**Kick-off: tracked rescue robot with flippers**

Our rescue robotics group and two partner fire services need a robot that goes into collapsed buildings ahead of people, and on which flipper control can be researched. It is a search robot with two main tracks and four tracked flippers, each flipper moved on its own. We will build 10 a year.

**Going**
- Stairs and slopes up to 40°, with stair nosings up to 350 mm apart along the slope. It must always rest on at least two.
- At least 0.6 m/s on the flat.
- Flippers turn full circle, a quarter turn within 4 s. They must lift the whole robot off the ground, and hold it if the power fails.
- The robot will drop off ledges. Reckon with 2.5 times its loaded weight landing on one stone or edge under a track.

**Size and mass**
- Width up to 600 mm. Length up to 1.4 m with the flippers stretched out, for stair landings.
- 35 kg, for two carriers, plus 5 kg of payload on top.

**Power**
- 24 V. One hour at an average of 200 W.
- Battery changed without tools, with the robot standing on its tracks.

**Surroundings**
- Dust, mud, splashes and rubble. No immersion.

**Must carry**
- Our LiDAR: 100 mm across, 111 mm long, 0.9 kg, with a clear view of the half-sphere ahead.
- Our inertial unit, 57 x 42 x 24 mm, and a camera at each end.

**Safety and upkeep**
- Emergency stop on the robot and by radio. Releasing a stop must never restart the robot.
- Main tracks re-tensioned on site without taking off covers or tracks.

**Cost**
- Aim for 25,000 euros in parts per robot, without LiDAR, inertial unit and computer.

Processes and suppliers are open.

## Design

**What the rubble asks for**

Bought belts, motors and battery alone come to about 14 kg, so I size the drives for 45 kg with payload, not 40. That is 441 N. Two and a half times this is 1,100 N, and I take 1,200 N on one stone as the blow for everything under a track.

Resting on two nosings 350 mm apart needs 700 mm of straight track. I set the main axles 500 mm apart and the flipper axles 300 mm beyond them, which gives 1,100 mm. The 1.4 m limit would allow 368 mm flippers, but if two of them carried the whole robot each would need 441/2 x 0.368 = 81 N m. At 300 mm it is 66 N m.

**Belts instead of belly**

A wide hull between narrow tracks is easy to fill, but it grounds on rubble. With 60 mm belts in the same width, 278 mm would lie open between them. With 140 mm belts it is 118 mm. So the belts cover most of the robot, and battery, computer and track motors go inside the belt loops. A centre bay 102 mm wide takes the flipper drives, servo drivers and power board.

**Two motions on one axle**

A motor inside each flipper would need slip rings or a long cable loop out in the mud, because the flipper turns full circle, and its 42 mm gearhead does not fit the 34 mm between the flipper's plates. All motors therefore stay in the hull and no cable passes a joint.

At each corner a hollow 35 mm sleeve joins the main belt's pulley and the flipper's root pulley, so the flipper belts run with the tracks. A 20 mm shaft inside the sleeve swings the flipper. Both are 7075, turned and hard anodised.

**Flipper drive in a 102 mm bay**

A planetary drive in line with the axle is 130 mm long, and two face each other: 260 mm in a 102 mm bay. A worm set turns the corner, so the motors lie lengthwise. A 100 W motor gives 0.24 N m. With a 21:1 gearhead and a 38:1 worm, 0.24 x 21 x 0.81 x 38 x 0.44 = 68 N m at 5 rpm, a quarter turn in 3 s.

Lifting on four tips takes 441/4 x 0.3 = 33 N m each, and an estimated 44 if the tips skid. Each motor has a power-off brake, which holds the robot up.

A drop must not break the worm wheel. It is clamped between two hardened steel cones by disc springs: 2 x 0.029 m / sin 20° x 0.08 x 8,000 N = 108 N m, then it slips. The shaft's 18 mm waist then sees about 95 MPa. Wheel, worm and clutch run in grease in a milled 6061 case, built on the bench.

**Track drive beside the pulley**

The 57 mm motor must clear the 78.6 mm radius wall round the pulley, so the centres are at least 107 mm. On 110 mm, a 1.5:1 spur pair needs a wheel of 132 mm pitch diameter plus teeth and a case round them, and the belt leaves 133 mm. A roller chain 06B with 14 and 21 teeth on 116.1 mm centres fits easily.

A 200 W motor with a 28:1 gearhead gives 0.48 x 28 x 0.85 x 1.5 x 0.95 = 16.3 N m at 95 rpm. On the flat the belt's straight run sets the pace: 44 teeth x 10 mm x 95 / 60 s = 0.7 m/s. At 40° each side needs 441 x sin 40° / 2 x 0.082 m = 11.6 N m at worst, with the load on the belt's wrap round a pulley, the slide strips about 2.1 and seals about 0.7: 14.4 N m.

**Carrying the belt everywhere**

The chain crosses the outer 26 mm of the belt's width, so no pulley rim can turn there. A fixed acetal shoe fills the gap, 0.6 mm inside the tips of the belt's teeth, and touches only when a stone presses the belt in. At the idler corner the pulley is toothed over the full width.

The lower run slides on polyethylene strips, borne by three 4 x 18 mm rails of 7075. In mid-span 1,200 N give about 320 MPa at a lightening hole, against a yield of 503.

**Made for ten a year**

The cost aim rules out moulds: each of the four pulley forms is needed only 20 or 40 times a year. Pulleys, chain case and bay ends are printed from nylon powder, which also allows spokes with windows and webs inside. The main pulley's rim is 4 mm thick under the grooves and spans 34 mm between spokes, so 1,200 N across its width give 17 MPa. On 40 mm of that width they give about 48, all that the nylon takes, so the rim must be worked out for a narrow stone and thickened if need be.

Walls, side plates, flipper plates and decks are laser-cut aluminium. Decks, trays and end covers use 5052, which bends well. Housings and sprockets are turned; gear cases and cross bars are milled. The left side is the right side turned half round, so both share every made piece. Worm sets, gearmotors, belts, bearings, latches and hinges are bought.

**Mud, power and stopping**

Sealed bearings, lip seals and foam gaskets close the boxes inside the belts. A fan draws air through a filter in one door and out by the other.

The 24 V, 15 Ah pack holds 360 Wh. It lies on a tray behind a side door with two slam latches. The door drops below the tray, the strap opens by hand, one plug comes off, and the pack slides out.

The stop button and the radio receiver's contact are in series and feed a relay that holds itself. Either one takes torque from all six drivers and drops the brakes, and only a separate start command pulls the relay in again.

The LiDAR lies facing forward in a cage of 20 mm slotted profile. With its dome 37 mm proud of the cage, posts and cross pieces would cut about the outermost 6° of the view to each side and 5° above. So it stands on four 5 mm spacers, between posts 104 mm apart: the dome is 42 mm proud, and its centre lies in the cage's front face. Leads reach the hull through a split gland.

**Assembly and upkeep**

Gear units are built first, then each inner wall with its drives, cross bars and tray. Dowelled ties join the walls. Sleeves, pulleys, chain, covers and strips follow. The belt slides on with the idler corner drawn in, then the side plate closes the box. Flippers, wiring, end covers, decks and cage come last.

The idler corner moves 2 mm each way. One screw is reached through a rubber plug in the end cover, the other behind the flipper, where the four clamping screws are too. Covers and belt stay on.

**Check against the brief**

- Stairs and slopes: by calculation met, 14.4 N m needed of 16.3, and 1,100 mm of straight track for 700. Grip is to be tested.
- Speed: met, 0.7 m/s against 0.6. Flipper quarter turn: met, 3 s against 4, full circle, each by its own motor.
- Lifting: met on four flippers, an estimated 44 of 68 N m each. Two carrying everything need 66 of 68 N m, with no real margin, and an estimated 80 or more if their tips skid, which the motors give only as a peak. Holding without power rests on the brakes and is to be tested.
- Blow of 2.5 times the weight: to be tested. A stone under a rail's end gives an estimated 440 of 503 MPa. One that presses the shoe alone loads its screws to an estimated 720 of 900 MPa.
- Width: met, 520 of 600 mm, over the screw heads. Length: met, 1,264 of 1,400 mm.
- Mass: missed. I estimate 40 kg against 35. The two wide belts and six braked motors alone weigh about 10 kg. To save 5 kg, belts, plates and gear cases would have to lose over a third of their weight, too much for parts that must take a drop. Would you accept 40 kg and a third carrier?
- Payload of 5 kg: included in every drive sum. How the cage bears it in a drop is to be tested.
- Run time: met, 360 Wh for 200 Wh. Tool-free battery change: met only as long as no flipper is folded back across the battery's door, and a flat pack cannot swing one away. Otherwise it is missed. A warning to unfold them while charge is left isn't in the model yet and must be programmed; the computer must never swing them by itself, on a stair or beside people.
- Dust, mud and splashes: missed at the doors, elsewhere to be tested. The hull is not watertight, and the doors' coarse mats stop neither fine dust nor splashed water: they need baffles and a finer filter.
- LiDAR, inertial unit and cameras: carried. The clear half-sphere is missed: the robot's own tracks, nose and front camera show below, and the front flippers below and to each side, as near as about 36° to straight ahead when they point some 20° up. The cage stays out of view if the beams start at the dome's centre; each millimetre further back costs about 1° to each side and above. Where they start must still be checked on the LiDAR's data sheet. The dome is exposed to knocks, and the more so for standing 42 mm proud. Would you accept that risk, and these parts in view?
- Stops: provided for in the circuit, to be tested on each robot. If the one self-holding relay welds, releasing a stop could restart the robot, so "never" is missed until a second, monitored relay is added.
- Re-tensioning: met, 2 mm each way with covers and tracks on.
- Cost: not costed; the parts list has to be priced against the 25,000 euros. Printed pulleys, shared sides and bought worm sets serve it.

Other points stay open. The belly is only 10 mm off the ground on the tracks, which has to be tried on rubble. At a friction of 0.06 the clutch slips at 81 N m, about what two skidding tips need, so its slip must be measured after running in, and stronger springs fitted if it is too low: these are on the flat top of their curve, where the nut adds hardly any force. Two flippers of one side would collide if both folded inward, and only software can prevent it, which is still to be written. A new worm wheel means taking the hull apart.

The model that follows has no cure for its weight, or for what stands in the LiDAR's view. The weight and the open points above hold up its release, the view only the cage.

design.py (build123d, millimetres) builds the pieces and their assembly, and ends with product, the parts list, where each made piece names the folder of its shop programs. Its other words: bodies: what moves as one, the first standing still; joins: how the copies of a body hold; joints: a tree, each at 0 in the pose drawn; couples: gears, screws, belts and cables; cables: drawn only; order: each copy with the way it comes from, and how far; show: about six seconds of the product at work; yearly: how many are made in a year; spec: the ratings, loads, sizes and flows of such a product; drives: what moves each axis; tools: tool points with their payload; tolerances: datums, sizes and fits that matter, by piece. Part 1 of 4:

FILE: design.py
"""A search-and-rescue robot with two main tracks and four tracked flippers.

X is forward and Z up. Heights are given from the plane of the main axles, and widths ("out") from the centre plane.
The left side is the right side turned half round, so both share every made piece.
On each side the track motor drives one corner; the other, the idler corner, slides to tension the track.
"""
import math
from collections import defaultdict
from functools import cache

from build123d import *


# ---- Axes
PIVOT = 250
FLIPPER = 300
DROOP = 18  # the flippers point this far below the hull
SWING = 180

# ---- Threads: pitch, clearance hole
PITCH = {2.5: 0.45, 3: 0.5, 4: 0.7, 5: 0.8, 6: 1, 8: 1.25}
CLEAR = {2.5: 2.9, 3: 3.4, 4: 4.5, 5: 5.5, 6: 6.6}
TAPPING_CLEAR = 3.9
LEAD_IN = 0.5
PLAY = 0.04  # running and slip fits
TIGHT, SEAT = 0.011, 0.02  # interference of ball bearings: on a journal or in a small housing, and in a housing N7 from 32 mm
PRINT_PLAY, MILLED_PLAY = 0.2, 0.15
STANDOFF_HOLE, CLINCH_HOLE, WALL_NUT_HOLE = 4.2, 5.4, 6.4  # self-clinching standoffs and nuts M3, nuts M4 and nuts M5
SINK = {3: 6.8, 4: 9.4}  # countersinks for ISO 10642

# ---- Belts and pulleys: T10 to DIN 7721
BELT_PITCH, PULLEY_TEETH = 10, 44
PITCH_R = BELT_PITCH * PULLEY_TEETH / math.tau
PULLEY_R, GROOVE_DEPTH, GROOVE_TOP, GROOVE_FLOOR = 69.1, 2.6, 6.6, 4.2
TOOTH_HEIGHT, TOOTH_ROOT, TOOTH_TIP = 2.5, 5.3, 3.5
RIM_R, PULLEY_HUB_R, SPOKES, SPOKE, WEB, FORK_R, FORK, FORK_FILLET = 63.5, 21.5, 11, 2, 1, 47, 1.6, 1
ROOT_SPOKE_FOOT, TIP_SPOKE_FOOT, RECESS_PLAY, RECESS_FILLET = 6.5, 3.5, 2, 3
MAIN_RIM_R, MAIN_HUB_R, MAIN_SPOKES, MAIN_WEB, SPOKE_FILLET, POWDER_HOLE = 62.5, 21, 11, 1.5, 2, (16, 46)  # the hole: diameter and radius
MAIN_WEB_AT, SPOKE_WINDOW = 38, (22, 38)  # the inner web's place; two windows in each spoke between the webs: diameter and radius
GUIDE_R, GUIDE_T, BELT_PLAY = 73, 2, 0.2  # the pulley's flange and the side plate's ends guide the main belt
BELT_R, CLEAT_R = 74, 82
MAIN_BELT, MAIN_CLEATS, MAIN_CLEAT, MAIN_CLEAT_X = 140, 22, 24, -24
FLIPPER_BELT, FLIPPER_CLEATS, FLIPPER_CLEAT = 32, 16, 28
AXLE_Z = CLEAT_R + FLIPPER * math.sin(math.radians(DROOP))

# ---- Hull, from the centre out
PLATE, SIDE_T, WALL, THICK_SHEET, SHEET, THIN_SHEET = 5, 4, 3, 3, 2, 0.8
BAY = 51
WALL_OUT = BAY + WALL
SIDE_IN = 200
SIDE_OUT = SIDE_IN + SIDE_T
TRACK_BAY = SIDE_IN - WALL_OUT
TRACK_MID = (SIDE_IN + WALL_OUT) / 2
HULL_R, NOSE_X, SIDE_HALF = 70, 255, 65
DECK_Z = HULL_R + SHEET
SEAM = 0.2
TIE_W, TIE_H, MID_TIE_X, CAGE_TIE_X, END_TIE_X, TIE_HOLE_X, TIE_HOLE_Y, TIE_DOWEL = 25, 10, 80, 107.5, 238, 6.5, 39, 7
TIE_Z = HULL_R - TIE_H / 2
FLOOR_BLOCK = 8
FLOOR_HOLE_Y = BAY - FLOOR_BLOCK / 2
BAR_W, BAR_H, BAR_X, BAR_Z, BAR_HOLE = 20, 25, 106, 46.5, (5, 7)
BAR_MOTOR_HOLE, BAR_WAIST, BAR_END, BAR_MIDDLE, BAR_EYE_D, BAR_EYE = 7, 10, 13, 20, 15, 19
BAR_WINDOW, BAR_WINDOW_R, BAR_WINDOW_AT, TIE_WINDOW = (19, 28), 6.5, 23, (15, 64)
WAIST_X = (BAR_W - BAR_WAIST) / 2  # the waist lies along the face that looks toward the pulley
COVER_Z, COVER_X = BAR_Z + BAR_H / 2, 197.5
BAY_END_R, BAY_END_T, LIP_X, LIP, LIP_GROOVE = 77, 1.6, 194, (7, 5.6), (5, 2.8)
EDGE_FOAM = 1.5  # folded round each end of a cover, and squeezed to 1 in the lip's groove
BAY_END_BOSS, BAY_END_SPOTS = (9, 16), [(164, 16), (164, -16)]
GASKET_T, GASKET_SQUEEZE, GASKET_Z, GASKET_LAP = 3, 1.1, (57.2, 61.1), 2
GASKET_GAP = GASKET_T - GASKET_SQUEEZE
STRIP_L, STRIP_W, STRIP_T, STRIP_RAMP, STRIP_SCREW, STRIP_SINK = 386, 20, 6.5, 60, 5.5, (6.2, 3.7)  # the heads lie 2 under its face
RAILS, RAIL_T, RAIL_H, RAIL_SEAT, RAIL_TIP, RAIL_PLAY = (-56, 0, 56), 4, 18, 16, 4, 0.2
SLOT_MOUTH = (1.2, 5.6)  # depth and width: it leads the rail in, and clears the cutter's shank
RAIL_HOLE_D, RAIL_HOLE_PITCH, RAIL_HOLES = 8, 13, 14
AIR_HOLE_D, AIR_HOLE_Z = 66, 8  # in the inner wall: the fan's on the right, the way of the computer's leads on the left
SIDE_WINDOW_R, SIDE_WINDOW_W, SIDE_WINDOW_ARC, SIDE_WINDOW_PITCH = 57, 20, 38, 72  # mud leaves the pulleys through them, behind the flippers
TRAY_Z, TRAY_WINDOW, TAB_W, TAB_H, TAB_BEND, TAB_RELIEF, TAB_PLAY = BAR_H / 2 - BAR_Z, (112, 70), 12, 14, 2, 2, 0.5
TAB_FLARE, BACK_TAB_X, RAMP_X, RAMP_W, RAMP_L, RAMP_ANGLE, TRAY_HOLE_Y = 18, 50, 42, 36, 10, 30, 31

# ---- Take-up of the main belt
TRACK_TAKE_UP = 2  # each way; the belt slides on with 4 mm to spare, and is then tensioned to 200 N a strand
JACK_BLOCK, JACK_Z, JACK_HOLE, JACK_L, JACK_REACH = (10, 32, 8), 3, 12, 20, 12
DRAW_BLOCK, DRAW_AT, DRAW_Z, DRAW_HOLE = (8, 21, 14), (58, 26), 9, 6.5  # its place is measured on the gear case, and its screw's height from the wall
CLAMP_SPACER = 5  # lifts the heads of the idler housing's screws above its spigot, where a spanner goes round them
GUIDE_BUSH_D, GUIDE_BUSH_BORE, GUIDE_FLANGE, GUIDE_PLAY = 9, 5.2, (13, 1), 0.06
NOSE_PLUG, NOSE_PLUG_ANGLE = (8, 11), 16  # hole and lips; the key reaches the draw screw through it

# ---- Battery door
DOOR_W, DOOR_BOTTOM, DOOR_TOP, DOOR_GAP, DOOR_R = 170, -41, 47.5, 0.5, 4
DOOR_Z, DOOR_H = (DOOR_TOP + DOOR_BOTTOM) / 2, DOOR_TOP - DOOR_BOTTOM
FAN, FAN_T, FAN_HOLES, FILTER = 70, 15, 61.5, (72, 72, 3)
VENT_W, VENTS = 6, ((30, 66), (19, 52))  # radius and arc of each ring of slots
HINGE_X, KNUCKLE, KNUCKLE_R, LEAF, LEAF_T, LEAF_HOLE = 45, 10, 3, 15, 2, 10
LATCH_X, LATCH_Z, LATCH, LATCH_HOLES, LATCH_THREAD, BOLT_TRAVEL = 52, 27, (14, 34, 9.5), 20, 4.6, 6
KEEPER_Z, KEEPER, KEEPER_BRIDGE, KEEPER_EAR = 52, (30, 7, 10.7), 13, 3
DOOR_LAP, DOOR_STOP_RIM, DOOR_STOP_EAR, DOOR_STOP_HOLES = 4.5, 3, (60, 8), (25, 4.5)  # all but the ears' width and the holes' x from the opening's edge
RUB_STRIP, RUB_Z, RUB_PITCH = (176, 7), 61, 78

# ---- Coaxial corner
SLEEVE_D, SLEEVE_BORE, SLEEVE_HEX, COLLAR_D, COLLAR_L = 35, 25, 30, 39, 4
SLEEVE_END_D, SLEEVE_CONE, SLEEVE_RELIEF = 33, 2, (30, 60)  # the cone, 27 degrees, leads seals and bearings from the hexagon onto the journal
SLEEVE_BEARING, SEAL = (35, 47, 7), (35, 42, 4)
HOUSING_D, HOUSING_T, SPIGOT_D, SPIGOT_L, HOUSING_LIP_D, HOUSING_HOLE = 70, 8, 50, 8, 40, (13, 28)
BUSH_D, BUSH_L = 26, 15
SHAFT_D, SHAFT_WAIST_D, SHAFT_RAMP, SHAFT_HEX, THRUST_D, THRUST_T, END_FLOAT = 20, 18, 4, 17, 36, 1.5, 0.2
KEY_W, KEY_H, KEY_L, KEY_DEPTH, KEY_OUT, KEYWAY_TO = 10, 6, 70, 3.7, 154, 20  # DIN 6885-3
KEYWAY_OUT = KEY_OUT + KEY_L / 2 + 1  # in the idler pulley it ends short of the hub's face
WALL_BEARING_OUT = WALL_OUT + HOUSING_T
SLEEVE_IN = WALL_BEARING_OUT - SLEEVE_BEARING[2] - LEAD_IN
COLLAR_OUT = WALL_BEARING_OUT + COLLAR_L
MAIN_BELT_IN = SIDE_IN - 1 - MAIN_BELT
MAIN_PULLEY_IN, MAIN_PULLEY_OUT = MAIN_BELT_IN - BELT_PLAY, 174
HUB_D, HUB_FACE_D = 46, 43
HUB_L = SIDE_IN - HOUSING_T - MAIN_PULLEY_OUT

# ---- Belt shoe: under the main belt's outer edge at the driven corner, where the chain leaves no room for a turning rim
SHOE_R, SHOE_DEPTH, SHOE_W, SHOE_LEAD_IN = 66, 11, SIDE_IN - MAIN_PULLEY_OUT, 1
SHOE_MID_R = SHOE_R - SHOE_DEPTH / 2
SHOE_HOLE_D, SHOE_HOLES, SHOE_THREAD = 6.5, 8, 14  # a row of holes in each span between two screws
HEEL_R, HEEL_H, HEEL_CORNER, HEEL_FILLET = 49, 8, 1.5, 3.5

# ---- Flipper
FLIPPER_INSIDE, FLIPPER_GAP, FLIPPER_R, INNER_T = 221, 34, 72, 1.5
FLIPPER_IN = FLIPPER_INSIDE - INNER_T
FLIPPER_MID = FLIPPER_INSIDE + FLIPPER_GAP / 2
FLIPPER_OUT = FLIPPER_INSIDE + FLIPPER_GAP
ROOT_RING_R, TIP_RING_R, DOWEL_R, DOWEL_D, DOWEL_L = 22, 17, 15, 4, 10
DOWEL_SEAT = DOWEL_D - 0.02  # pressed
TAKE_UP = 1.2  # the tip axle is a crank of this throw, which tensions the belt; its screws stand so far off the middle of their ring
CRANK_D, CRANK_L, CRANK_PLAY = 6, INNER_T + 0.1, 0.2
EDGE_Y, EDGE_PITCH = 60, 102
GUIDE_L, GUIDE_OUT, GUIDE_RAIL, GUIDE_BOSS_R, GUIDE_FILLET = 224, 66.3, 7, 4.5, 5.5
GUIDE_HOLE_D, GUIDE_HOLE_PITCH, GUIDE_HOLES = 6, 8.5, 10  # a row in each span, halfway up the guide
FLANGE_D, FLANGE_T, FLANGE_STEP = 56, 10, 2
TIP_BEARING, TIP_FLANGE_D, TIP_FLANGE_T, TIP_NOSE_D, TIP_NOSE, TIP_LIP_D = (12, 28, 8), 44, 6, 16.5, 1, 24
AXLE_D, AXLE_THREAD, STAY_THREAD = TIP_BEARING[0] - 0.02, 10, 12
TIP_SEAT_D = TIP_BEARING[1] - 0.09  # pressed into nylon, and shut in between its shoulder and the tip flange
TIP_HUB_HALF = FLIPPER_GAP / 2 - TIP_FLANGE_T - TIP_NOSE
ROOT_HUB_IN = FLIPPER_INSIDE + HOUSING_T
SLEEVE_OUT = FLIPPER_OUT - FLANGE_T - THRUST_T - END_FLOAT
SLEEVE_L = SLEEVE_OUT - SLEEVE_IN
SLEEVE_HEX_L = SLEEVE_OUT - ROOT_HUB_IN - SLEEVE_CONE

# ---- Track drive: 200 W, 4000 rpm, 28:1 planetary gearhead, then 14:21 by chain 06B-1 to ISO 606
CHAIN_CENTRES = 116.1  # leaves a new chain 0.2 of slack: a strand sags 3, and the case is 7.4 away
CHAIN_TAKE_UP = 3  # the motor is drawn back by so much as the chain wears to 1.5%
DRIVE_X, DRIVE_SQUARE = PIVOT - CHAIN_CENTRES, 20
DRIVE_MID = DRIVE_X - CHAIN_TAKE_UP / 2
CHAIN_PITCH, ROLLER_D, SPROCKET_T, CHAIN_LINKS, CHAIN_OUT = 9.525, 6.35, 5.3, 42, 183
CHAIN_INSIDE, CHAIN_LINK_W, CHAIN_PIN_L, CHAIN_PLATE = 5.72, 8.53, 13.5, (8.2, 1.2)  # 06B-1: between the inner plates, over them, over the pins; a plate's height and thickness
SMALL_TEETH, LARGE_TEETH = 14, 21
MOTOR_PLATE_IN, MOTOR_PLATE_T, MOTOR_PLATE_R, MOTOR_PLATE_HALF, MOTOR_PLATE_ARM = 166, 8, 29, 58.5, 18
MOTOR_RECESS_D, MOTOR_RECESS = 51, 3  # the heads of the gearhead's screws lie in it, clear of the chain
TRACK_PILOT_D, TRACK_HOLE_R, TRACK_SHAFT_D, TRACK_KEY, TRACK_KEYWAY_TO, TAIL_HOLE_D = 32, 20, 12, 4, 7.8, 42
TRACK_MOTOR = ((52, 48), (57, 58), (38, 32))  # gearhead, motor, brake with encoder: diameter and length
PINION_IN, PINION_HUB_D, PINION_SCREW = 172, 28, 5.5
OUTBOARD_D, OUTBOARD_BEARING, OUTBOARD_LIP_D, OUTBOARD_HOLE, STAY_D = 40, (12, 21, 5), 18, 5, 10
CHAIN_CASE_R, CHAIN_CASE_T, CHAIN_CASE_HOLES, LABYRINTH = (33.5, 43), 1.5, (52, 69), 1
CHAIN_CASE_BOSS, CHAIN_CASE_SCREW = (7, 8), (178, 32)

# ---- Flipper drive: 100 W, 4000 rpm, 21:1 planetary gearhead, then a 38:1 worm with a slip clutch in a closed case
MODULE, WHEEL_TEETH, WHEEL_W, WHEEL_R, WORM_DROP, WORM_Y, HELIX, BACKLASH = 2, 38, 16, 41, 50, 25, 4.8, 0.12
TILT = 5  # the motor rises inboard, clear of the floor
WHEEL_PITCH_R = MODULE * WHEEL_TEETH / 2 / math.cos(math.radians(HELIX))
WORM_PITCH_R = WORM_DROP - WHEEL_PITCH_R
WORM_LEAD = math.tau * WHEEL_PITCH_R / WHEEL_TEETH
WORM_TIP_R, WORM_ROOT_R, WORM_HALF, WORM_NECK_D = WORM_PITCH_R + MODULE, WORM_PITCH_R - 1.25 * MODULE, 17, 18
WORM_GROOVE = WORM_LEAD / 2 + BACKLASH - 2.5 * MODULE * math.tan(math.radians(20))  # its width at the root
OUTER_BEARING, OUTER_GAP, NEEDLE_SEAT = (10, 14, 10), 20, 13.97  # needles: they let the worm grow; their seat is R6, as light alloy needs
INNER_BEARING, INNER_GAP, WORM_NUT = (15, 35, 15.9), 30, (15, 25, 5)  # two rows of balls: they take the thrust both ways
WORM_SOCKET_D, WORM_SOCKET_L, WORM_KEY, WORM_KEYWAY_TO = 8, 14.5, 3, 5.4
GEARHEAD_X, GEARHEAD_FLANGE, GEARHEAD_FLANGE_T, GEARHEAD_HOLES, GEARHEAD_PILOT_D, GEARHEAD_SHAFT_L = 55, 44, 6, 36, 28, 17
FLIPPER_MOTOR = ((42, 54), (40, 50), (35, 26))
CASE_IN, CASE_OUT, CASE_R, CAVITY_R, CASE_FLOOR, CASE_FILLET = 6, 47, 45, 42.5, 2.5, 6.5
CASE_BOSS_R, CASE_BOSS_D, WORM_BORE, WORM_TUBE, WORM_TUBE_NOSE, WORM_BLOCK = 47.5, 9, 29, 17, 10, 24
CASE_BEARING, CASE_HUB_D, CASE_LIP_D, CASE_LIP, MAGNET_HOLE = (25, 37, 7), 42, 33.5, 2, 17
CASE_SEAT = CASE_BEARING[1]  # H7: the outer ring stands still under its load, and slides in; the inner ring is tight on the clutch's hub
COVER_BEARING, COVER_HUB_D, COVER_LIP_D, COVER_BOSS_D, COVER_PILOT, COVER_DISH = (20, 32, 7), 38, 29, 54, 1.5, (80, 2.5)
COVER_EAR_R, COVER_EAR_W, COVER_LUG_W, COVER_FILLET = 56, 18, 13, 6.5
PAD_X, PAD_Y, DRAW_PAD_Y, PAD_CHAMFER, CASE_WINDOW, CASE_WINDOW_Z = 46.5, 17, 31, 1.6, (22, 8.5, 3), 37.3  # the flat that looks toward the end cover
LID_T, LID_TOP, LID_HOLE, LID_WINDOW, LID_WINDOW_X = 2.5, 43, (9, 28), (22, 17, 4), 28
CONE_D, CONE_W, CONE_GAP, CONE_ANGLE = 58, 5, 2, 20  # the clutch's two cones: mean diameter, width, gap between them, half angle
CLUTCH_SEAT_D, CLUTCH_SHOULDER_D, CLUTCH_FLATS, CLUTCH_PITCH, CONE_HOLES = 25, 29, 21, 1.5, (10, 20.5)  # the holes: diameter and radius
SPRING_D, SPRING_BORE, SPRING_T, SPRING_H, SPRINGS = 56, 28.5, 1.5, 1.9, 3  # each is 3.45 high when free
SPRING_SEAT, SPRING_PILOT, NUT_D, NUT_H = 3.5, 4, 38, 9
SPRING_PILOT_D, SPRING_RECESS_D = SPRING_BORE - 0.3, SPRING_D + 0.6
CONE_FACE = CONE_GAP / 2 + CONE_W
CLUTCH_IN, CLUTCH_OUT = WORM_Y - CONE_FACE - 1 - CASE_BEARING[2], 44
CLUTCH_L = CLUTCH_OUT - CLUTCH_IN
RING_IN = WORM_Y + CONE_GAP / 2
RING_L, NUT_IN = SPRING_SEAT + SPRING_PILOT, RING_IN + SPRING_SEAT + SPRING_H + (SPRINGS - 1) * SPRING_T
CLUTCH_THREAD = CLUTCH_OUT - RING_IN - CONE_W - 1
FLATS_L = CLUTCH_OUT - RING_IN + 1
SHAFT_IN = CLUTCH_IN + 0.5
SHAFT_L = FLIPPER_OUT - SHAFT_IN
SHAFT_ENDS = ((CLUTCH_OUT - SHAFT_IN, 6, 14), (FLANGE_T + END_FLOAT, 5, 12))  # inner and outer: hexagon's length, thread and its depth
ENCODER, ENCODER_T, ENCODER_HOLES, ENCODER_SOCKET = 27, 1.6, 21, (8, 6, 2.8)
ENCODER_RELIEF = (5, 0.5)  # in the back of the case, for the tips of the encoder's screws

# ---- Electrics
BOARD, BOARD_R, BOARD_T, BOARD_HOLES, STANDOFF_L = (112, 98), 3, 1.6, (76, 86), 16
BOARD_Z = STANDOFF_L - DECK_Z
DRIVE_PLUG_X, DRIVE_PLUG_PITCH, BATTERY_POLES = 51, 22, 10.9
PLUGS = {"battery": (-22, -22), "fan": (31, -4), "receiver": (-28, 0), "computer": (8, 42), "switch": (-24, 43), "radio": (-12, 43), "lidar": (24, 42),
         "Stop": (-30, 10), "Power": (-14, 9), "Enable": (0, 3)}
DRIVER, DRIVER_FOOT, UNIT_HOLES = (56, 44, 18), 7, 44
FLIPPER_DRIVER_AT, TRACK_DRIVER_AT, WALL_UNIT, WALL_UNIT_AT = (166, 44), (66, 12), (60, 28, 20), (-67, 44)
BATTERY, OUTLET, OUTLET_X, OUTLET_Z, OUTLET_SOCKET = (156, 100, 72), (24, 15, 26), -35, 36, (10, 21, 3)
COMPUTER, COMPUTER_BASE, COMPUTER_HOLES, COMPUTER_SHIFT = (130, 84, 46), (152, 84, 4), (142, 34), -8
STRAP_W, STRAP_T = 38, 1.5
BATTERY_LEAD, TRACK_FEED, FLIPPER_FEED, TRACK_LEAD, FLIPPER_LEAD = 5.5, 7, 5.5, 8, 6  # diameters; their cores are listed with the harness
SOCKET, JACK = (9, 7, 3), (14, 12, 3)
PLUG_L, SMALL_PLUG_L = 26, 10  # how far its plug keeps a lead straight: USB, RJ45 and XT90; the others
GROMMET, GROMMET_X = (16, 22, 27), -202  # bore, hole and lips
GLAND_X, GLAND_D, GLAND_LEADS = 140, 25, {"network": (4, 4, -4), "power": (4, -4, 4), "imu": (3, -4, -4), "camera": (3, 4, 4)}  # diameter, x and y
WALL_GLAND_AT, WALL_GLAND_D, WALL_GLAND_LEADS = (-116, 17), 20, {"plus": (BATTERY_LEAD, 0, 3.5), "minus": (BATTERY_LEAD, 0, -3.5)}

# ---- Deck fittings
BUTTON_D, BUTTONS = 16, {"Stop": (-44, 30, 17), "Power": (-7, 20, 8), "Enable": (25, 24, 11)}  # x, cap diameter and height
CAGE_X, CAGE_Z, CAGE, PROFILE, CORE_D, BARREL_AT, BARREL_D = 193, 100, (210, 144, 160), 20, 4.2, 16, 10
SLOT_W, SLOT_LIP, SLOT_ROOM, SLOT_FLOOR = 6.2, 1.8, 11, 3.9
BARREL_HOLE, RAIL_HOLE_L, CORE_THREAD, POST_SINK_D, POST_SINK = BARREL_D + 0.1, 23, 12, 9, PROFILE / 2 - SLOT_FLOOR
CAGE_RAIL, CAGE_CROSS = CAGE[0] - 2 * PROFILE, CAGE[1] - 2 * PROFILE
RISER, RISER_W, RISER_L, SPACER_D, SLOT_NUTS = 25, 20, 140, 8, 110
RISER_X, RISER_BOLTS = END_TIE_X - RISER_L / 2, (CAGE_TIE_X + TIE_HOLE_X, END_TIE_X - TIE_HOLE_X)
LIDAR_X, LIDAR_Z, LIDAR_D, LIDAR_L, LIDAR_BODY_L, DOME_R, LIDAR_HOLES = 224, 187, 100, 111, 53, 42, (72, 40)
MOUNT_W, MOUNT_H, MOUNT_T, MOUNT_BEND, MOUNT_FOOT, MOUNT_WINDOW, MOUNT_WINDOW_FOOT = 86, 135, 4, 5, 44, (30, 66, 8), 17
CAGE_WINDOW = (64, 88, 10)  # cable way
MOUNT_HOLE_X, MOUNT_HOLES = -30, (13, 36)
LIDAR_SCREWS, LIDAR_SCREW_Z = (144, 154), 6  # the heads in the side of its base
JUNCTION, JUNCTION_Z, JUNCTION_HOLES, JUNCTION_GRIP = (62, 58, 35), 199, 48, 21.5
IMU, IMU_X, IMU_HOLES = (42, 57, 24), 249, 44
CAMERA, CAMERA_HOLE, FRONT_CAMERA_X = (28, 30, 22), (-8, 9), 282
TURRET_X, TURRET_R, PEDESTAL_R, PEDESTAL_H, SHELL = -210, 57, 40, 40, 3
PEDESTAL_BOSSES, BOSS_D, PILOT_D = ((14, 31), (42, 23)), 10, 2.8
HOOD_L, HOOD_W, HOOD_H, HOOD_STEP, HOOD_R = 108, 58, 50, 66, 32
RADIO, RADIO_X, RADIO_HOLES = (44, 44, 18), -137, 32
CRADLE_X, CRADLE_R, CRADLE_H, EAR_AT, EAR_W, EAR_T, EAR_H = -16, 34, 14, (22, 19), 14, 6, 36
CAMERA_CABLE_X, CABLE_BUSH = 28, (4, 12, 14.5)  # bore, hole and flange
ANTENNA_AT, FOOT, FOOT_H, FOOT_HOLE = (53, -42), 25, 46, 8
ANTENNA = ((7, 44), (18, 28), (20, 174))  # stem, ferrule, radome: diameter and length

UP = (Align.CENTER, Align.CENTER, Align.MIN)
DOWN = (Align.CENTER, Align.CENTER, Align.MAX)


# ======== Features that many pieces share

def quad(x, y):
    return [(x, y), (-x, y), (-x, -y), (x, -y)]


def polar(radius, *angles):
    return [(radius * math.cos(math.radians(a)), radius * math.sin(math.radians(a))) for a in angles]


def moved(spots, x=0, y=0):
    return [(u + x, v + y) for u, v in spots]


def ring(radius, count, start=0, centre=0):
    return moved(polar(radius, *[start + 360 * k / count for k in range(count)]), centre)


def drilled(d, spots, on=Plane.XY, depth=None):
    with Locations(on), Locations(*spots):
        Hole(d / 2, depth)


def pointed(d, spots, on, depth):
    """Blind holes that end in the drill's point."""
    drilled(d, spots, on, depth)
    with Locations(on), Locations(*spots), Locations((0, 0, -depth)):
        Cone(0, d / 2, 0.3 * d, align=DOWN, mode=Mode.SUBTRACT)


def tapped(size, spots, on, depth):
    """Blind threads; the core hole goes three pitches deeper."""
    drilled(size, spots, on, depth)
    drilled(round(size - PITCH[size], 1), spots, on, depth + 3 * PITCH[size])


def half_section(points):
    """What a turned piece is revolved from: (radius, z) round its outline."""
    with BuildSketch(Plane.XZ) as section:
        Polygon(*points, align=None)
    return section.sketch


def rims(piece, *circles):
    """The edges that lie on the given (diameter, z) circles about Z."""
    return [e for e in piece.edges().filter_by(GeomType.CIRCLE) for d, z in circles
            if abs(2 * e.radius - d) < 0.01 and (e.arc_center - Vector(0, 0, z)).length < 0.01]


def keyway(width, to):
    with BuildSketch() as slot:
        Rectangle(to, width, align=(Align.MIN, Align.CENTER))
    return slot.sketch


def hexagon(across, z=0):
    with BuildSketch(Plane.XY.offset(z)) as section:
        RegularPolygon(across / 2, 6, major_radius=False)
    return section.sketch


def flats(across, z):
    """What is milled away round a hexagon."""
    with BuildSketch(Plane.XY.offset(z)) as waste:
        Circle(across)
        RegularPolygon(across / 2, 6, major_radius=False, mode=Mode.SUBTRACT)
    return waste.sketch


def angle_section(on, thickness, radius, foot, height):
    """A sheet bent square: the outer corner is at the origin, the foot runs along x and the upright along y."""
    with BuildSketch(on) as section:
        for inset, mode in ((0, Mode.ADD), (thickness, Mode.SUBTRACT)):
            with Locations((inset, inset)):
                RectangleRounded(2 * foot, 2 * height, radius + thickness - inset, align=Align.MIN, mode=mode)
        Rectangle(foot, height, align=Align.MIN, mode=Mode.INTERSECT)
    return section.sketch


def sockets(on, spots, size=SOCKET):
    """Keyed connector housings on a bought unit."""
    with Locations(on), Locations(*spots):
        Box(*size, align=UP)
        with Locations((0, size[1] / 2)):
            Box(2, 2, size[2], align=UP)


def countersunk(size, spots, on):
    with Locations(on), Locations(*spots):
        CounterSinkHole(CLEAR[size] / 2, SINK[size] / 2, counter_sink_angle=90)


def lobe(start, small, end, large):
    """Two circles, joined by their tangents."""
    way = math.degrees(math.atan2(end[1] - start[1], end[0] - start[0]))
    spread = 90 + math.degrees(math.asin((large - small) / math.dist(start, end)))
    with BuildSketch() as outline:
        Polygon(*moved(polar(large, way - spread, way + spread), *end), *moved(polar(small, way + spread, way - spread), *start), align=None)
        for centre, radius in ((start, small), (end, large)):
            with Locations(centre):
                Circle(radius)
    return outline.sketch


def inside_corners(outline):
    """Where the edge of a sketch turns inward, so that a cutter leaves a radius."""
    face = outline.face()
    return [v for v in face.outer_wire().vertices() if sum(face.is_inside(Vector(v) + Vector(step)) for step in ring(0.1, 24, 1)) > 13]


def facing(way, at):
    """The plane that looks along an axis, at that distance from the origin; its y is up, where it stands."""
    return Plane(Vector(way) * at, x_dir=(1, 0, 0) if way[2] else (-way[1], way[0], 0), z_dir=way)


EAST, WEST, NORTH, SOUTH, TOP, BOTTOM = (1, 0, 0), (-1, 0, 0), (0, 1, 0), (0, -1, 0), (0, 0, 1), (0, 0, -1)

# ---- Hole patterns
HOUSING_SPOTS = quad(*HOUSING_HOLE)
BAR_SPOTS = [spot for k in (1, -1) for spot in quad(BAR_X + k * BAR_HOLE[0], BAR_Z + k * BAR_HOLE[1])]
SQUARE_SPOTS = quad(DRIVE_SQUARE / 2, DRIVE_SQUARE / 2)
TIE_SPOTS = [(e * x, TIE_Z) for e in (1, -1) for x in (MID_TIE_X, END_TIE_X)]
CAGE_TIE_SPOTS = [(e * CAGE_TIE_X, TIE_Z) for e in (1, -1)]
FLOOR_BLOCK_SPOTS = [(x, -z) for x, z in TIE_SPOTS]
EAR_ANGLES, LUG_ANGLES = (0, 50, 130, 180), (90, 210, 330)
EAR_SPOTS, LUG_SPOTS = polar(COVER_EAR_R, *EAR_ANGLES), polar(CASE_BOSS_R, *LUG_ANGLES)
CASE_SPOTS = polar(CASE_BOSS_R, *[angle + TILT for angle in LUG_ANGLES])
WALL_NUT_SPOTS = moved(EAR_SPOTS, PIVOT) + moved(EAR_SPOTS, -PIVOT)
JACK_SPOTS = [(0, JACK_HOLE), (0, -JACK_HOLE)]
SIDE_JACK_X = SPIGOT_D / 2 + JACK_REACH - PIVOT
DRAW_PLACE = Pos(-PIVOT, 0) * Rot(0, 0, TILT) * Pos(-DRAW_AT[0], DRAW_AT[1])
DRAW_SPOTS = [(0, DRAW_HOLE), (0, -DRAW_HOLE)]
LID_SPOTS = [(k * LID_HOLE[0], LID_HOLE[1]) for k in (1, -1)]
CHAIN_CASE_SPOTS = [(CHAIN_CASE_SCREW[0], k * CHAIN_CASE_SCREW[1]) for k in (1, -1)]
SHOE_ANGLES = [k * SIDE_WINDOW_PITCH / 2 for k in (-3, -1, 1, 3)]  # its screws stand between the side plate's windows
SHOE_SPOTS = polar(SHOE_MID_R, *SHOE_ANGLES)
SHOE_HOLE_SPOTS = polar(SHOE_MID_R, *[start + (k + 1) * SIDE_WINDOW_PITCH / (SHOE_HOLES + 1) for start in SHOE_ANGLES[:-1] for k in range(SHOE_HOLES)])
DRIVERS_AT = [FLIPPER_DRIVER_AT, (-FLIPPER_DRIVER_AT[0], FLIPPER_DRIVER_AT[1]), TRACK_DRIVER_AT]
UNIT_SPOTS = [(UNIT_HOLES / 2, 0), (-UNIT_HOLES / 2, 0)]
DRIVER_SPOTS = [(x + u, z) for x, z in DRIVERS_AT for u, _ in UNIT_SPOTS]
WALL_UNIT_SPOTS = moved(UNIT_SPOTS, *WALL_UNIT_AT)
STRIP_SPOTS = [(e * (BAR_X + WAIST_X), STRIP_SCREW) for e in (1, -1)]
STRIP_PLACES = [Pos(0, y) * Rot(0, 0, 180 * (y > 0)) for y in RAILS]  # the outer strips' screws lie on the inside of their rails
COVER_SPOTS = [(place * Pos(spot)).position for place in STRIP_PLACES for spot in STRIP_SPOTS]
TRAY_SPOTS = quad(BAR_X + WAIST_X, TRAY_HOLE_Y)
KEEPER_SPOTS = [(e * LATCH_X + k * LATCH_HOLES / 2, KEEPER_Z) for e in (1, -1) for k in (1, -1)]
DOOR_STOP_SPOTS = moved(quad(DOOR_STOP_HOLES[0], DOOR_H / 2 + DOOR_STOP_HOLES[1]), y=DOOR_Z)
LATCH_SPOTS = [(e * LATCH_X, LATCH_Z + k * LATCH_HOLES / 2) for e in (1, -1) for k in (1, -1)]
PIN_LEAF_SPOTS = [(e * (HINGE_X - KNUCKLE / 2), DOOR_BOTTOM - LEAF_HOLE) for e in (1, -1)]
DOOR_LEAF_SPOTS = [(e * (HINGE_X + KNUCKLE / 2), DOOR_BOTTOM + LEAF_HOLE) for e in (1, -1)]
RUB_SPOTS = [(k * RUB_PITCH, 0) for k in (-1, 0, 1)]
FAN_SPOTS = quad(FAN_HOLES / 2, FAN_HOLES / 2)
FLOOR_SPOTS = [spot for x in (END_TIE_X - TIE_HOLE_X, MID_TIE_X + TIE_HOLE_X, MID_TIE_X - TIE_HOLE_X) for spot in quad(x, FLOOR_HOLE_Y)]
DECK_SPOTS = [(x, k * TIE_HOLE_Y) for x in (END_TIE_X - TIE_HOLE_X, MID_TIE_X + TIE_HOLE_X) for k in (1, -1)]
FRONT_DECK_SPOTS = [spot for spot in DECK_SPOTS if spot[0] < CAGE_TIE_X]
PANEL_SPOTS = quad(MID_TIE_X - TIE_HOLE_X, TIE_HOLE_Y)
NOSE_SPOTS, CHIN_SPOTS = ([(END_TIE_X + TIE_HOLE_X - NOSE_X, k * y) for k in (1, -1)] for y in (TIE_HOLE_Y, FLOOR_HOLE_Y))
BOARD_SPOTS = quad(BOARD_HOLES[0] / 2, BOARD_HOLES[1] / 2)
COMPUTER_SPOTS = quad(COMPUTER_HOLES[0] / 2, COMPUTER_HOLES[1] / 2)
ROOT_SPOTS, DOWEL_SPOTS = ring(ROOT_RING_R, 6, 30), ring(DOWEL_R, 2, 60)
TIP_SPOTS = ring(TIP_RING_R, 6, 30, FLIPPER)
AXLE_SPOT = (FLIPPER, TAKE_UP)
EDGE_SPOTS = [(FLIPPER / 2 + k * EDGE_PITCH, e * EDGE_Y) for e in (1, -1) for k in (-1, 0, 1)]
GUIDE_SPOTS = [(e * EDGE_PITCH / 2 + (k - (GUIDE_HOLES - 1) / 2) * GUIDE_HOLE_PITCH, (GUIDE_OUT + EDGE_Y - GUIDE_BOSS_R) / 2) for e in (-1, 1) for k in range(GUIDE_HOLES)]
TRACK_MOTOR_SPOTS = ring(TRACK_HOLE_R, 4, 45)
MOTOR_PLATE_SPOTS = [(e * BAR_Z + k * BAR_MOTOR_HOLE, 0) for e in (1, -1) for k in (1, -1)]
MOTOR_JACK_SPOTS = [(BAR_Z, 0), (-BAR_Z, 0)]
GEARHEAD_SPOTS = quad(GEARHEAD_HOLES / 2, GEARHEAD_HOLES / 2)
ENCODER_SPOTS = quad(ENCODER_HOLES / 2, ENCODER_HOLES / 2)
CONE_SPOTS = ring(CONE_HOLES[1], 6, 30)
RISER_SPOTS = [(x, k * TIE_HOLE_Y) for x in RISER_BOLTS for k in (1, -1)]
SLOT_NUT_SPOTS = [(CAGE_X + x, y) for x, y in quad(SLOT_NUTS / 2, (CAGE[1] - PROFILE) / 2)]
MOUNT_SPOTS = [(MOUNT_HOLE_X + x, y) for x, y in quad(MOUNT_HOLES[0] / 2, MOUNT_HOLES[1] / 2)]
LIDAR_SPOTS = quad(LIDAR_HOLES[0] / 2, LIDAR_HOLES[1] / 2)
JUNCTION_SPOTS = [(0, k * JUNCTION_HOLES / 2) for k in (1, -1)]
IMU_SPOTS = [(0, k * IMU_HOLES / 2) for k in (1, -1)]
CAMERA_SPOTS = [(CAMERA_HOLE[0], k * CAMERA_HOLE[1]) for k in (1, -1)]
BOSS_SPOTS = [(x, k * y) for x, y in PEDESTAL_BOSSES for k in (1, -1)]
RADIO_SPOTS = [(0, k * RADIO_HOLES / 2) for k in (1, -1)]
FOOT_SPOTS = [(k * FOOT_HOLE, k * FOOT_HOLE) for k in (1, -1)]


# ======== Hull

def pivot_holes(d):
    """Where the housings stand: a round hole at the driven corner, a long one at the idler."""
    with BuildSketch() as holes:
        with Locations((PIVOT, 0)):
            Circle(d / 2)
        with Locations((-PIVOT, 0)):
            SlotCenterToCenter(2 * TRACK_TAKE_UP, d)
    return holes.sketch


def door_outline(grow):
    """The opening in the side plate, grown by so much."""
    with BuildSketch() as outline:
        with Locations((0, DOOR_Z)):
            RectangleRounded(DOOR_W + 2 * grow, DOOR_H + 2 * grow, max(DOOR_R + grow, 2))
    return outline.sketch


def make_side_plate():
    with BuildPart() as plate:
        with BuildSketch():
            Rectangle(2 * PIVOT, 2 * SIDE_HALF)
            with Locations((PIVOT, 0), (-PIVOT, 0)):
                Circle(GUIDE_R)  # the round ends cover the belt's edge, and keep it on its pulleys
            add(pivot_holes(SPIGOT_D), mode=Mode.SUBTRACT)
            with Locations(*moved(HOUSING_SPOTS, -PIVOT)):
                SlotCenterToCenter(2 * TRACK_TAKE_UP, CLEAR[4], mode=Mode.SUBTRACT)
            for x, turn in ((PIVOT, 0), (-PIVOT, 180)):
                for middle in (turn - SIDE_WINDOW_PITCH, turn, turn + SIDE_WINDOW_PITCH):
                    arc = Edge.make_circle(SIDE_WINDOW_R, Plane((x, 0, 0)), middle - SIDE_WINDOW_ARC / 2, middle + SIDE_WINDOW_ARC / 2)
                    SlotArc(arc, SIDE_WINDOW_W, mode=Mode.SUBTRACT)
            with Locations(*moved(SQUARE_SPOTS, DRIVE_MID)):
                SlotCenterToCenter(CHAIN_TAKE_UP, OUTBOARD_HOLE, mode=Mode.SUBTRACT)  # the outboard bearing follows the motor's shaft
            add(door_outline(0), mode=Mode.SUBTRACT)
        extrude(amount=SIDE_T)
        drilled(CLEAR[4], BAR_SPOTS + moved(SQUARE_SPOTS, -DRIVE_X) + moved(HOUSING_SPOTS, PIVOT))
        drilled(CLEAR[5], moved(SHOE_SPOTS, PIVOT))
        drilled(TAPPING_CLEAR, CHAIN_CASE_SPOTS)
        drilled(3, KEEPER_SPOTS + DOOR_STOP_SPOTS + PIN_LEAF_SPOTS + moved(RUB_SPOTS, y=RUB_Z) + moved(JACK_SPOTS, SIDE_JACK_X))
    return plate.part


def make_inner_wall():
    """Closed up to 57 mm above the ground; the gear covers shut the holes at the pivots."""
    with BuildPart() as wall:
        with BuildSketch():
            SlotCenterToCenter(2 * NOSE_X, 2 * HULL_R)
            add(pivot_holes(COVER_BOSS_D), mode=Mode.SUBTRACT)
            with Locations((DRIVE_MID, 0)):
                SlotCenterToCenter(CHAIN_TAKE_UP, TAIL_HOLE_D, mode=Mode.SUBTRACT)
        extrude(amount=WALL)
        drilled(CLEAR[4], [(DRAW_PLACE * Pos(spot)).position for spot in DRAW_SPOTS])
        drilled(AIR_HOLE_D, [(0, AIR_HOLE_Z)])
        drilled(WALL_GLAND_D + 0.3, [WALL_GLAND_AT])
        drilled(CLEAR[4], BAR_SPOTS + TIE_SPOTS + CAGE_TIE_SPOTS + FLOOR_BLOCK_SPOTS + [(-x, z) for x, z in BAY_END_SPOTS])
        drilled(CLEAR[5], [(-DRIVE_X, 0)])
        drilled(WALL_NUT_HOLE, WALL_NUT_SPOTS)
        drilled(DOWEL_D, moved(TIE_SPOTS + CAGE_TIE_SPOTS, TIE_DOWEL))
        drilled(CLEAR[3], WALL_UNIT_SPOTS)
        drilled(3, DRIVER_SPOTS + moved(FAN_SPOTS, y=AIR_HOLE_Z))
    return wall.part


def make_take_up_block():
    """Its jack screw pushes the idler corner's outer housing outward, until that housing's own screws clamp it."""
    with BuildPart() as block:
        Box(*JACK_BLOCK, align=UP)
        drilled(CLEAR[3], JACK_SPOTS)
        drilled(4, [(0, JACK_Z)], Plane.YZ)
    return block.part


def make_draw_block():
    """Holds the draw screw between its head and a locking nut, so that it keeps the idler's gear unit in place both ways."""
    with BuildPart() as block:
        Box(*DRAW_BLOCK, align=UP)
        drilled(4, DRAW_SPOTS)
        drilled(CLEAR[4], [(0, DRAW_Z)], Plane.YZ)
    return block.part


def bar_outline(middle):
    """A cross bar seen from its cover: waisted between its ends and, if it has one, its middle block."""
    with BuildSketch(Plane.XZ) as outline:
        Rectangle(BAR_W, TRACK_BAY)
        with Locations((BAR_W / 2 - BAR_WAIST, 0)):
            Rectangle(BAR_W, TRACK_BAY - 2 * BAR_END, align=(Align.MAX, Align.CENTER), mode=Mode.SUBTRACT)
        if middle:
            Rectangle(BAR_W, middle)
    return outline.sketch


def bar_holes():
    """For the walls, the cover with its strips, and the screws that pull and push the motor plate."""
    u, v = BAR_HOLE
    motor = MOTOR_PLATE_IN + MOTOR_PLATE_T / 2 - TRACK_MID
    tapped(4, [(u, v), (-u, -v)], facing(TOP, TRACK_BAY / 2), 10)
    tapped(4, [(u, -v), (-u, v)], facing(BOTTOM, TRACK_BAY / 2), 10)
    tapped(3, [(-WAIST_X, k * z) for k in (1, -1) for z in (STRIP_SCREW, RAILS[-1] - STRIP_SCREW)], facing(NORTH, BAR_H / 2), 8)
    drilled(CLEAR[4], quad(BAR_MOTOR_HOLE, motor), facing(EAST, BAR_W / 2))
    drilled(5, [(0, motor), (0, -motor)], facing(EAST, BAR_W / 2))

def make_cross_bar():
    """Bears the rails of the lower run: 1200 N on the middle one give 162 MPa under its slot."""
    with BuildPart() as bar:
        extrude(bar_outline(BAR_MIDDLE), BAR_H / 2, both=True)
        with Locations(*[(0, BAR_H / 2 - RAIL_SEAT, z) for z in RAILS]):
            Box(BAR_W, RAIL_SEAT, RAIL_T + RAIL_PLAY, align=(Align.CENTER, Align.MIN, Align.CENTER), mode=Mode.SUBTRACT)
            with Locations((0, RAIL_SEAT - SLOT_MOUTH[0] / 2)):
                Box(BAR_W, *SLOT_MOUTH, mode=Mode.SUBTRACT)
        drilled(BAR_EYE_D, [(0, BAR_EYE), (0, -BAR_EYE)], facing(EAST, BAR_W / 2))
        tapped(4, [(WAIST_X, TRAY_HOLE_Y), (WAIST_X, -TRAY_HOLE_Y)], facing(SOUTH, BAR_H / 2), 8)
        bar_holes()
    return bar.part


def make_upper_cross_bar():
    with BuildPart() as bar:
        extrude(bar_outline(0), BAR_H / 2, both=True)
        with BuildSketch(Plane.YZ):
            with Locations((0, BAR_WINDOW_AT), (0, -BAR_WINDOW_AT)):
                RectangleRounded(*BAR_WINDOW, BAR_WINDOW_R)
        extrude(amount=BAR_W, both=True, mode=Mode.SUBTRACT)
        bar_holes()
    return bar.part


def make_tie():
    with BuildPart() as tie:
        with BuildSketch():
            Rectangle(TIE_W, 2 * BAY)
            SlotOverall(*TIE_WINDOW[::-1], rotation=90, mode=Mode.SUBTRACT)
        extrude(amount=TIE_H / 2, both=True)
        drilled(4, quad(TIE_HOLE_X, TIE_HOLE_Y))
        for way in (NORTH, SOUTH):
            tapped(4, [(0, 0)], facing(way, BAY), 10)
            pointed(DOWEL_SEAT, [(TIE_DOWEL, 0)], facing(way, BAY), DOWEL_L - WALL + 0.5)
    return tie.part


def make_floor_block():
    with BuildPart() as block:
        Box(TIE_W, FLOOR_BLOCK, TIE_H)
        drilled(3, [(TIE_HOLE_X, 0), (-TIE_HOLE_X, 0)])
        drilled(4, [(0, 0)], Plane.XZ)
    return block.part


def lid(start, end):
    """The outline of a sheet that closes the centre bay from tie to tie."""
    with BuildSketch() as outline:
        with Locations(((start + end) / 2, 0)):
            RectangleRounded(end - start - 2 * SEAM, 2 * WALL_OUT, 1)
    return outline.sketch


def make_floor():
    """Floor, end covers and decks are bedded on the walls' edges in non-setting sealant. No screw stands out below."""
    with BuildPart() as floor:
        extrude(lid(-END_TIE_X, END_TIE_X), SHEET)
        countersunk(3, FLOOR_SPOTS, facing(BOTTOM, 0))
        drilled(STANDOFF_HOLE, BOARD_SPOTS)
    return floor.part


def make_front_deck():
    with BuildPart() as deck:
        extrude(lid(MID_TIE_X, END_TIE_X), SHEET)
        drilled(CLEAR[4], FRONT_DECK_SPOTS + RISER_SPOTS)
        drilled(GLAND_D + 0.3, [(GLAND_X, 0)])
    return deck.part


def make_rear_deck():
    with BuildPart() as deck:
        extrude(lid(-END_TIE_X, -MID_TIE_X), SHEET)
        drilled(CLEAR[4], [(-x, y) for x, y in DECK_SPOTS])
        drilled(4, moved(BOSS_SPOTS, TURRET_X))
        drilled(CLEAR[3], moved(RADIO_SPOTS, RADIO_X))
        drilled(GROMMET[1], [(GROMMET_X, 0)])
    return deck.part


def make_control_panel():
    with BuildPart() as panel:
        extrude(lid(-MID_TIE_X, MID_TIE_X), SHEET)
        drilled(CLEAR[4], PANEL_SPOTS)
        drilled(BUTTON_D + 0.2, [(x, 0) for x, _, _ in BUTTONS.values()])  # 16 mm panel buttons to IEC 60947-5-1
    return panel.part


NOSE_LEG = NOSE_X - END_TIE_X - SEAM
NOSE_PLUG_PLACE = Rot(0, 90 - NOSE_PLUG_ANGLE, 0) * Pos(0, BAY - DRAW_Z, DECK_Z)


def make_end_cover():
    with BuildPart() as cover:
        with BuildSketch(Plane.XZ):
            for radius, mode in ((DECK_Z, Mode.ADD), (HULL_R, Mode.SUBTRACT)):
                with Locations((-NOSE_LEG, 0)):
                    SlotCenterToCenter(2 * NOSE_LEG, 2 * radius, mode=mode)
            split(bisect_by=Plane.YZ.offset(-NOSE_LEG))
        extrude(amount=WALL_OUT, both=True)
        drilled(CLEAR[4], NOSE_SPOTS, facing(TOP, DECK_Z), SHEET)
        with Locations(facing(BOTTOM, DECK_Z)), Locations(*CHIN_SPOTS):
            CounterSinkHole(CLEAR[3] / 2, SINK[3] / 2, SHEET, 90)
        drilled(NOSE_PLUG[0], [(0, 0)], Plane(NOSE_PLUG_PLACE), 2 * SHEET)
    return cover.part


COVER_W = TRACK_BAY - 2 * GASKET_GAP


def make_bay_cover():
    """Top or bottom of the box inside a track loop: its ends, wrapped in foam, slide in the grooves of the bay's ends, and its edges press on the gaskets."""
    with BuildPart() as cover:
        Box(2 * COVER_X, COVER_W, THIN_SHEET, align=UP)
        drilled(CLEAR[3], COVER_SPOTS)
    return cover.part


def bay_end_section():
    """A wall that follows the pulley, with a grooved lip for each cover."""
    middle = COVER_Z + THIN_SHEET / 2
    with BuildSketch() as section:
        with Locations((PIVOT, 0)):
            Circle(BAY_END_R + BAY_END_T)
            Circle(BAY_END_R, mode=Mode.SUBTRACT)
        Rectangle(2 * PIVOT, 2 * COVER_Z, mode=Mode.INTERSECT)
        with Locations((LIP_X, middle), (LIP_X, -middle)):
            Rectangle(*LIP, align=(Align.MIN, Align.CENTER))
            Rectangle(*LIP_GROOVE, align=(Align.MIN, Align.CENTER), mode=Mode.SUBTRACT)
    return section.sketch


def make_bay_end():
    """Shuts the box at the idler corner; z = 0 is the inner wall."""
    d, height = BAY_END_BOSS
    with BuildPart() as end:
        extrude(Pos(0, 0, GASKET_GAP) * bay_end_section(), COVER_W)
        with Locations(*BAY_END_SPOTS):
            Cylinder(d / 2, height, align=UP)
        with BuildSketch(Plane.XY.offset(GASKET_T + 0.5)):
            with Locations(*BAY_END_SPOTS):
                Rectangle(2 * d, d / 2, align=(Align.MIN, Align.CENTER))
            with Locations((PIVOT, 0)):
                Circle(BAY_END_R + BAY_END_T / 2, mode=Mode.SUBTRACT)
        extrude(amount=height - GASKET_T - 0.5)
        drilled(PILOT_D, BAY_END_SPOTS)
    return end.part


def chain_outline(grow):
    """The room round both sprockets, grown by so much."""
    return lobe((DRIVE_MID, 0), CHAIN_CASE_R[0] + grow, (PIVOT, 0), CHAIN_CASE_R[1] + grow)


def make_chain_case():
    """Shuts the box at the driven corner, and holds the greased chain between motor plate, pulley and side plate; z = 0 is the inner wall."""
    floor, rim = MOTOR_PLATE_IN + MOTOR_PLATE_T - WALL_OUT, TRACK_BAY - GASKET_GAP
    d, height = CHAIN_CASE_BOSS
    with BuildSketch() as lugs:
        with Locations(*CHAIN_CASE_SPOTS):
            Rectangle(d, 2 * d)
        Rectangle(2 * PIVOT, 2 * CHAIN_CASE_SCREW[1], mode=Mode.SUBTRACT)
        add(chain_outline(CHAIN_CASE_T / 2), mode=Mode.INTERSECT)
    with BuildPart() as case:
        extrude(Pos(0, 0, GASKET_GAP) * bay_end_section(), COVER_W)
        extrude(Pos(0, 0, floor) * chain_outline(CHAIN_CASE_T), rim - floor)
        extrude(Pos(0, 0, floor + CHAIN_CASE_T) * chain_outline(0), TRACK_BAY, mode=Mode.SUBTRACT)
        for hole, at in zip(CHAIN_CASE_HOLES, (DRIVE_MID, PIVOT)):
            drilled(hole, [(at, 0)])
        extrude(Pos(0, 0, TRACK_BAY - height) * lugs.sketch, height - GASKET_T - 0.5, dir=TOP)
        with Locations(facing(TOP, TRACK_BAY)), Locations(*CHAIN_CASE_SPOTS):
            Cylinder(d / 2, height, align=DOWN)
        drilled(PILOT_D, CHAIN_CASE_SPOTS, facing(TOP, TRACK_BAY), height)
    return case.part


def make_wall_gasket():
    """Self-adhesive closed-cell foam; covers, bay end and chain case sink into it."""
    with BuildSketch() as opening:
        Rectangle(2 * PIVOT, 2 * GASKET_Z[0])
        with Locations((PIVOT, 0), (-PIVOT, 0)):
            Circle(BAY_END_R + BAY_END_T + GASKET_LAP, mode=Mode.SUBTRACT)
        with Locations((BAR_X, 0), (-BAR_X, 0)):
            Rectangle(BAR_W + 1, 2 * COVER_Z)
    with BuildPart() as gasket:
        with BuildSketch():
            Rectangle(2 * (LIP_X + LIP[0]), 2 * GASKET_Z[1])
            with Locations((PIVOT, 0), (-PIVOT, 0)):
                Circle(BAY_END_R - GASKET_LAP, mode=Mode.SUBTRACT)
            add(opening.sketch, mode=Mode.SUBTRACT)
        extrude(amount=GASKET_T)
    return gasket.part


def make_side_gasket():
    """The wall's gasket, with a loop for the rim of the chain case."""
    with BuildPart() as gasket:
        add(make_wall_gasket())
        extrude(chain_outline(CHAIN_CASE_T + GASKET_LAP), GASKET_T)
        extrude(chain_outline(-GASKET_LAP), GASKET_T, mode=Mode.SUBTRACT)
    return gasket.part


def make_belt_rail():
    """Stands on edge in two cross bars, with a lug outside each, and bears a slide strip where the track lies on a step."""
    half, inner, lug = LIP_X - 1, BAR_X - BAR_W / 2 - RAIL_PLAY, BAR_X + BAR_W / 2 + RAIL_PLAY
    side = [(inner - RAIL_H, -RAIL_H), (inner, -RAIL_SEAT), (lug, -RAIL_SEAT), (lug, -RAIL_H), (half - 3, -RAIL_TIP), (half, -2), (half, 0)]
    with BuildPart() as rail:
        with BuildSketch():
            Polygon(*side, *[(-x, y) for x, y in side[::-1]], align=None)
            with Locations((0, -RAIL_H / 2)), GridLocations(RAIL_HOLE_PITCH, 0, RAIL_HOLES, 1):
                Circle(RAIL_HOLE_D / 2, mode=Mode.SUBTRACT)
        extrude(amount=RAIL_T)
    return rail.part


def make_slide_strip():
    with BuildPart() as strip:
        with BuildSketch(Plane.XZ):
            Trapezoid(STRIP_L, STRIP_T, 90 - STRIP_RAMP, align=(Align.CENTER, Align.MIN))
        extrude(amount=STRIP_W / 2, both=True)
        with Locations(facing(TOP, STRIP_T)), Locations(*STRIP_SPOTS):
            CounterBoreHole(CLEAR[3] / 2, STRIP_SINK[0] / 2, STRIP_SINK[1])
    return strip.part


def shoe_arc():
    with BuildSketch() as arc:
        SlotArc(Edge.make_circle(SHOE_MID_R, start_angle=SHOE_ANGLES[0], end_angle=SHOE_ANGLES[-1]), SHOE_DEPTH)
    return arc.sketch


def shoe_foot():
    """The arc with a heel inside each screw, which keeps the shoe from tipping inward."""
    with BuildPart() as foot:
        with BuildSketch():
            add(shoe_arc())
            with Locations(*[Rot(0, 0, angle) * Pos(HEEL_R, 0) for angle in SHOE_ANGLES]):
                Rectangle(SHOE_MID_R - HEEL_R, SHOE_DEPTH, align=(Align.MIN, Align.CENTER))
        extrude(amount=HEEL_H)
        for radius, size in ((HEEL_R, HEEL_CORNER), (SHOE_R - SHOE_DEPTH, HEEL_FILLET)):
            fillet([e for e in foot.edges().filter_by(Axis.Z) if abs(math.hypot(e.center().X, e.center().Y) - radius) < 0.5], size)
    return foot.part


def make_belt_shoe():
    """Stands on the side plate, at z = 0, and reaches to the driven pulley. The belt's teeth pass just clear of it, and slide on it when a step or a stone presses them."""
    with BuildPart() as shoe:
        extrude(shoe_arc(), SHOE_W)
        chamfer(shoe.edges().group_by(Axis.Z)[-1], SHOE_LEAD_IN)
        add(shoe_foot())
        drilled(SHOE_HOLE_D, SHOE_HOLE_SPOTS)
        tapped(5, SHOE_SPOTS, facing(BOTTOM, 0), SHOE_THREAD)
    return shoe.part


TAB_X, TAB_Y, TAB_FOOT = BATTERY[0] / 2 + TAB_PLAY, BATTERY[1] / 2 - TAB_W, 14
TAB_ROOT, TRAY_BACK, TRAY_FRONT = TAB_X - TAB_BEND - TAB_RELIEF, BATTERY[1] / 2 + TAB_PLAY - TAB_BEND - TAB_RELIEF, -BATTERY[1] / 2
# The middle of each tab's inner face, with x pointing away from the pack: two at its sides, two that funnel it in, and two that stop it
TABS = [place for e in (1, -1) for place in (
    Pos(e * TAB_X, TAB_Y + TAB_W / 2) * Rot(0, 0, 90 - 90 * e),
    Pos(e * TAB_X, -TAB_Y - 2 * TAB_RELIEF) * Rot(0, 0, 90 - e * (90 - TAB_FLARE)) * Pos(0, -e * TAB_W / 2),
    Pos(e * BACK_TAB_X, BATTERY[1] / 2 + TAB_PLAY) * Rot(0, 0, 90))]
RAMPS = [Pos(e * RAMP_X, TRAY_FRONT - TAB_RELIEF) * Rot(0, 0, -90) for e in (1, -1)]  # where their bends begin


def tray_outline():
    """The part of the tray that stays flat."""
    with BuildSketch() as outline:
        with Locations((0, (TRAY_BACK + TRAY_FRONT) / 2)):
            Rectangle(2 * TAB_ROOT, TRAY_BACK - TRAY_FRONT)
        RectangleRounded(2 * BAR_X + BAR_W, 2 * (TAB_Y - TAB_RELIEF), 3)
        RectangleRounded(*TRAY_WINDOW, 8, mode=Mode.SUBTRACT)
        with Locations(*RAMPS):
            Rectangle(2 * TAB_RELIEF, RAMP_W, align=(Align.MAX, Align.CENTER))
    return outline.sketch


def make_tray():
    """Carries the battery between its tabs on the right, and the computer on the left. Two ramps lift the pack onto it."""
    with BuildPart() as tray:
        extrude(tray_outline(), SHEET)
        for place in TABS:
            corner = Plane(place * Plane((SHEET, 0, 0), x_dir=WEST, z_dir=NORTH).location)
            extrude(angle_section(corner, SHEET, TAB_BEND, TAB_FOOT, TAB_H), TAB_W / 2, both=True)
        for place in RAMPS:
            with BuildSketch(Plane(place * Plane.XZ.location * Pos(0, -TAB_BEND))):
                Circle(TAB_BEND + SHEET)
                Circle(TAB_BEND, mode=Mode.SUBTRACT)
                Polygon((0, 0), *polar(RAMP_L, 90 - RAMP_ANGLE, 90), align=None, mode=Mode.INTERSECT)
                with Locations(Rot(0, 0, -RAMP_ANGLE) * Pos(0, TAB_BEND)):
                    Rectangle(RAMP_L, SHEET, align=Align.MIN)
            extrude(amount=RAMP_W / 2, both=True)
        drilled(CLEAR[4], TRAY_SPOTS)
        drilled(CLINCH_HOLE, moved(COMPUTER_SPOTS, y=COMPUTER_SHIFT))
    return tray.part


def make_door():
    with BuildPart() as door:
        with BuildSketch():
            add(door_outline(-DOOR_GAP))
            for radius, arc in VENTS:
                for middle in range(45, 360, 90):
                    SlotArc(Edge.make_circle(radius, start_angle=middle - arc / 2, end_angle=middle + arc / 2), VENT_W, mode=Mode.SUBTRACT)
        extrude(amount=SHEET)
        drilled(STANDOFF_HOLE, DOOR_LEAF_SPOTS)
        drilled(CLEAR[3], LATCH_SPOTS)
    return door.part


def make_door_stop():
    """A frame behind the whole opening, bedded on the side plate in sealant; it carries the door's gasket."""
    with BuildPart() as stop:
        with BuildSketch():
            add(door_outline(DOOR_STOP_RIM))
            with Locations((0, DOOR_Z)):
                RectangleRounded(DOOR_STOP_EAR[0], DOOR_H + 2 * DOOR_STOP_EAR[1], 2)
            add(door_outline(-DOOR_LAP), mode=Mode.SUBTRACT)
        extrude(amount=SHEET)
        drilled(CLEAR[3], DOOR_STOP_SPOTS)
    return stop.part


def make_door_gasket():
    """Self-adhesive closed-cell foam, which the latched door squeezes by a third all round."""
    with BuildPart() as gasket:
        extrude(door_outline(-DOOR_GAP) - door_outline(-DOOR_LAP), GASKET_T)
    return gasket.part


def make_rub_strip():
    with BuildPart() as strip:
        with BuildSketch():
            RectangleRounded(*RUB_STRIP, 2)
        extrude(amount=SHEET)
        drilled(CLEAR[3], RUB_SPOTS)
    return strip.part
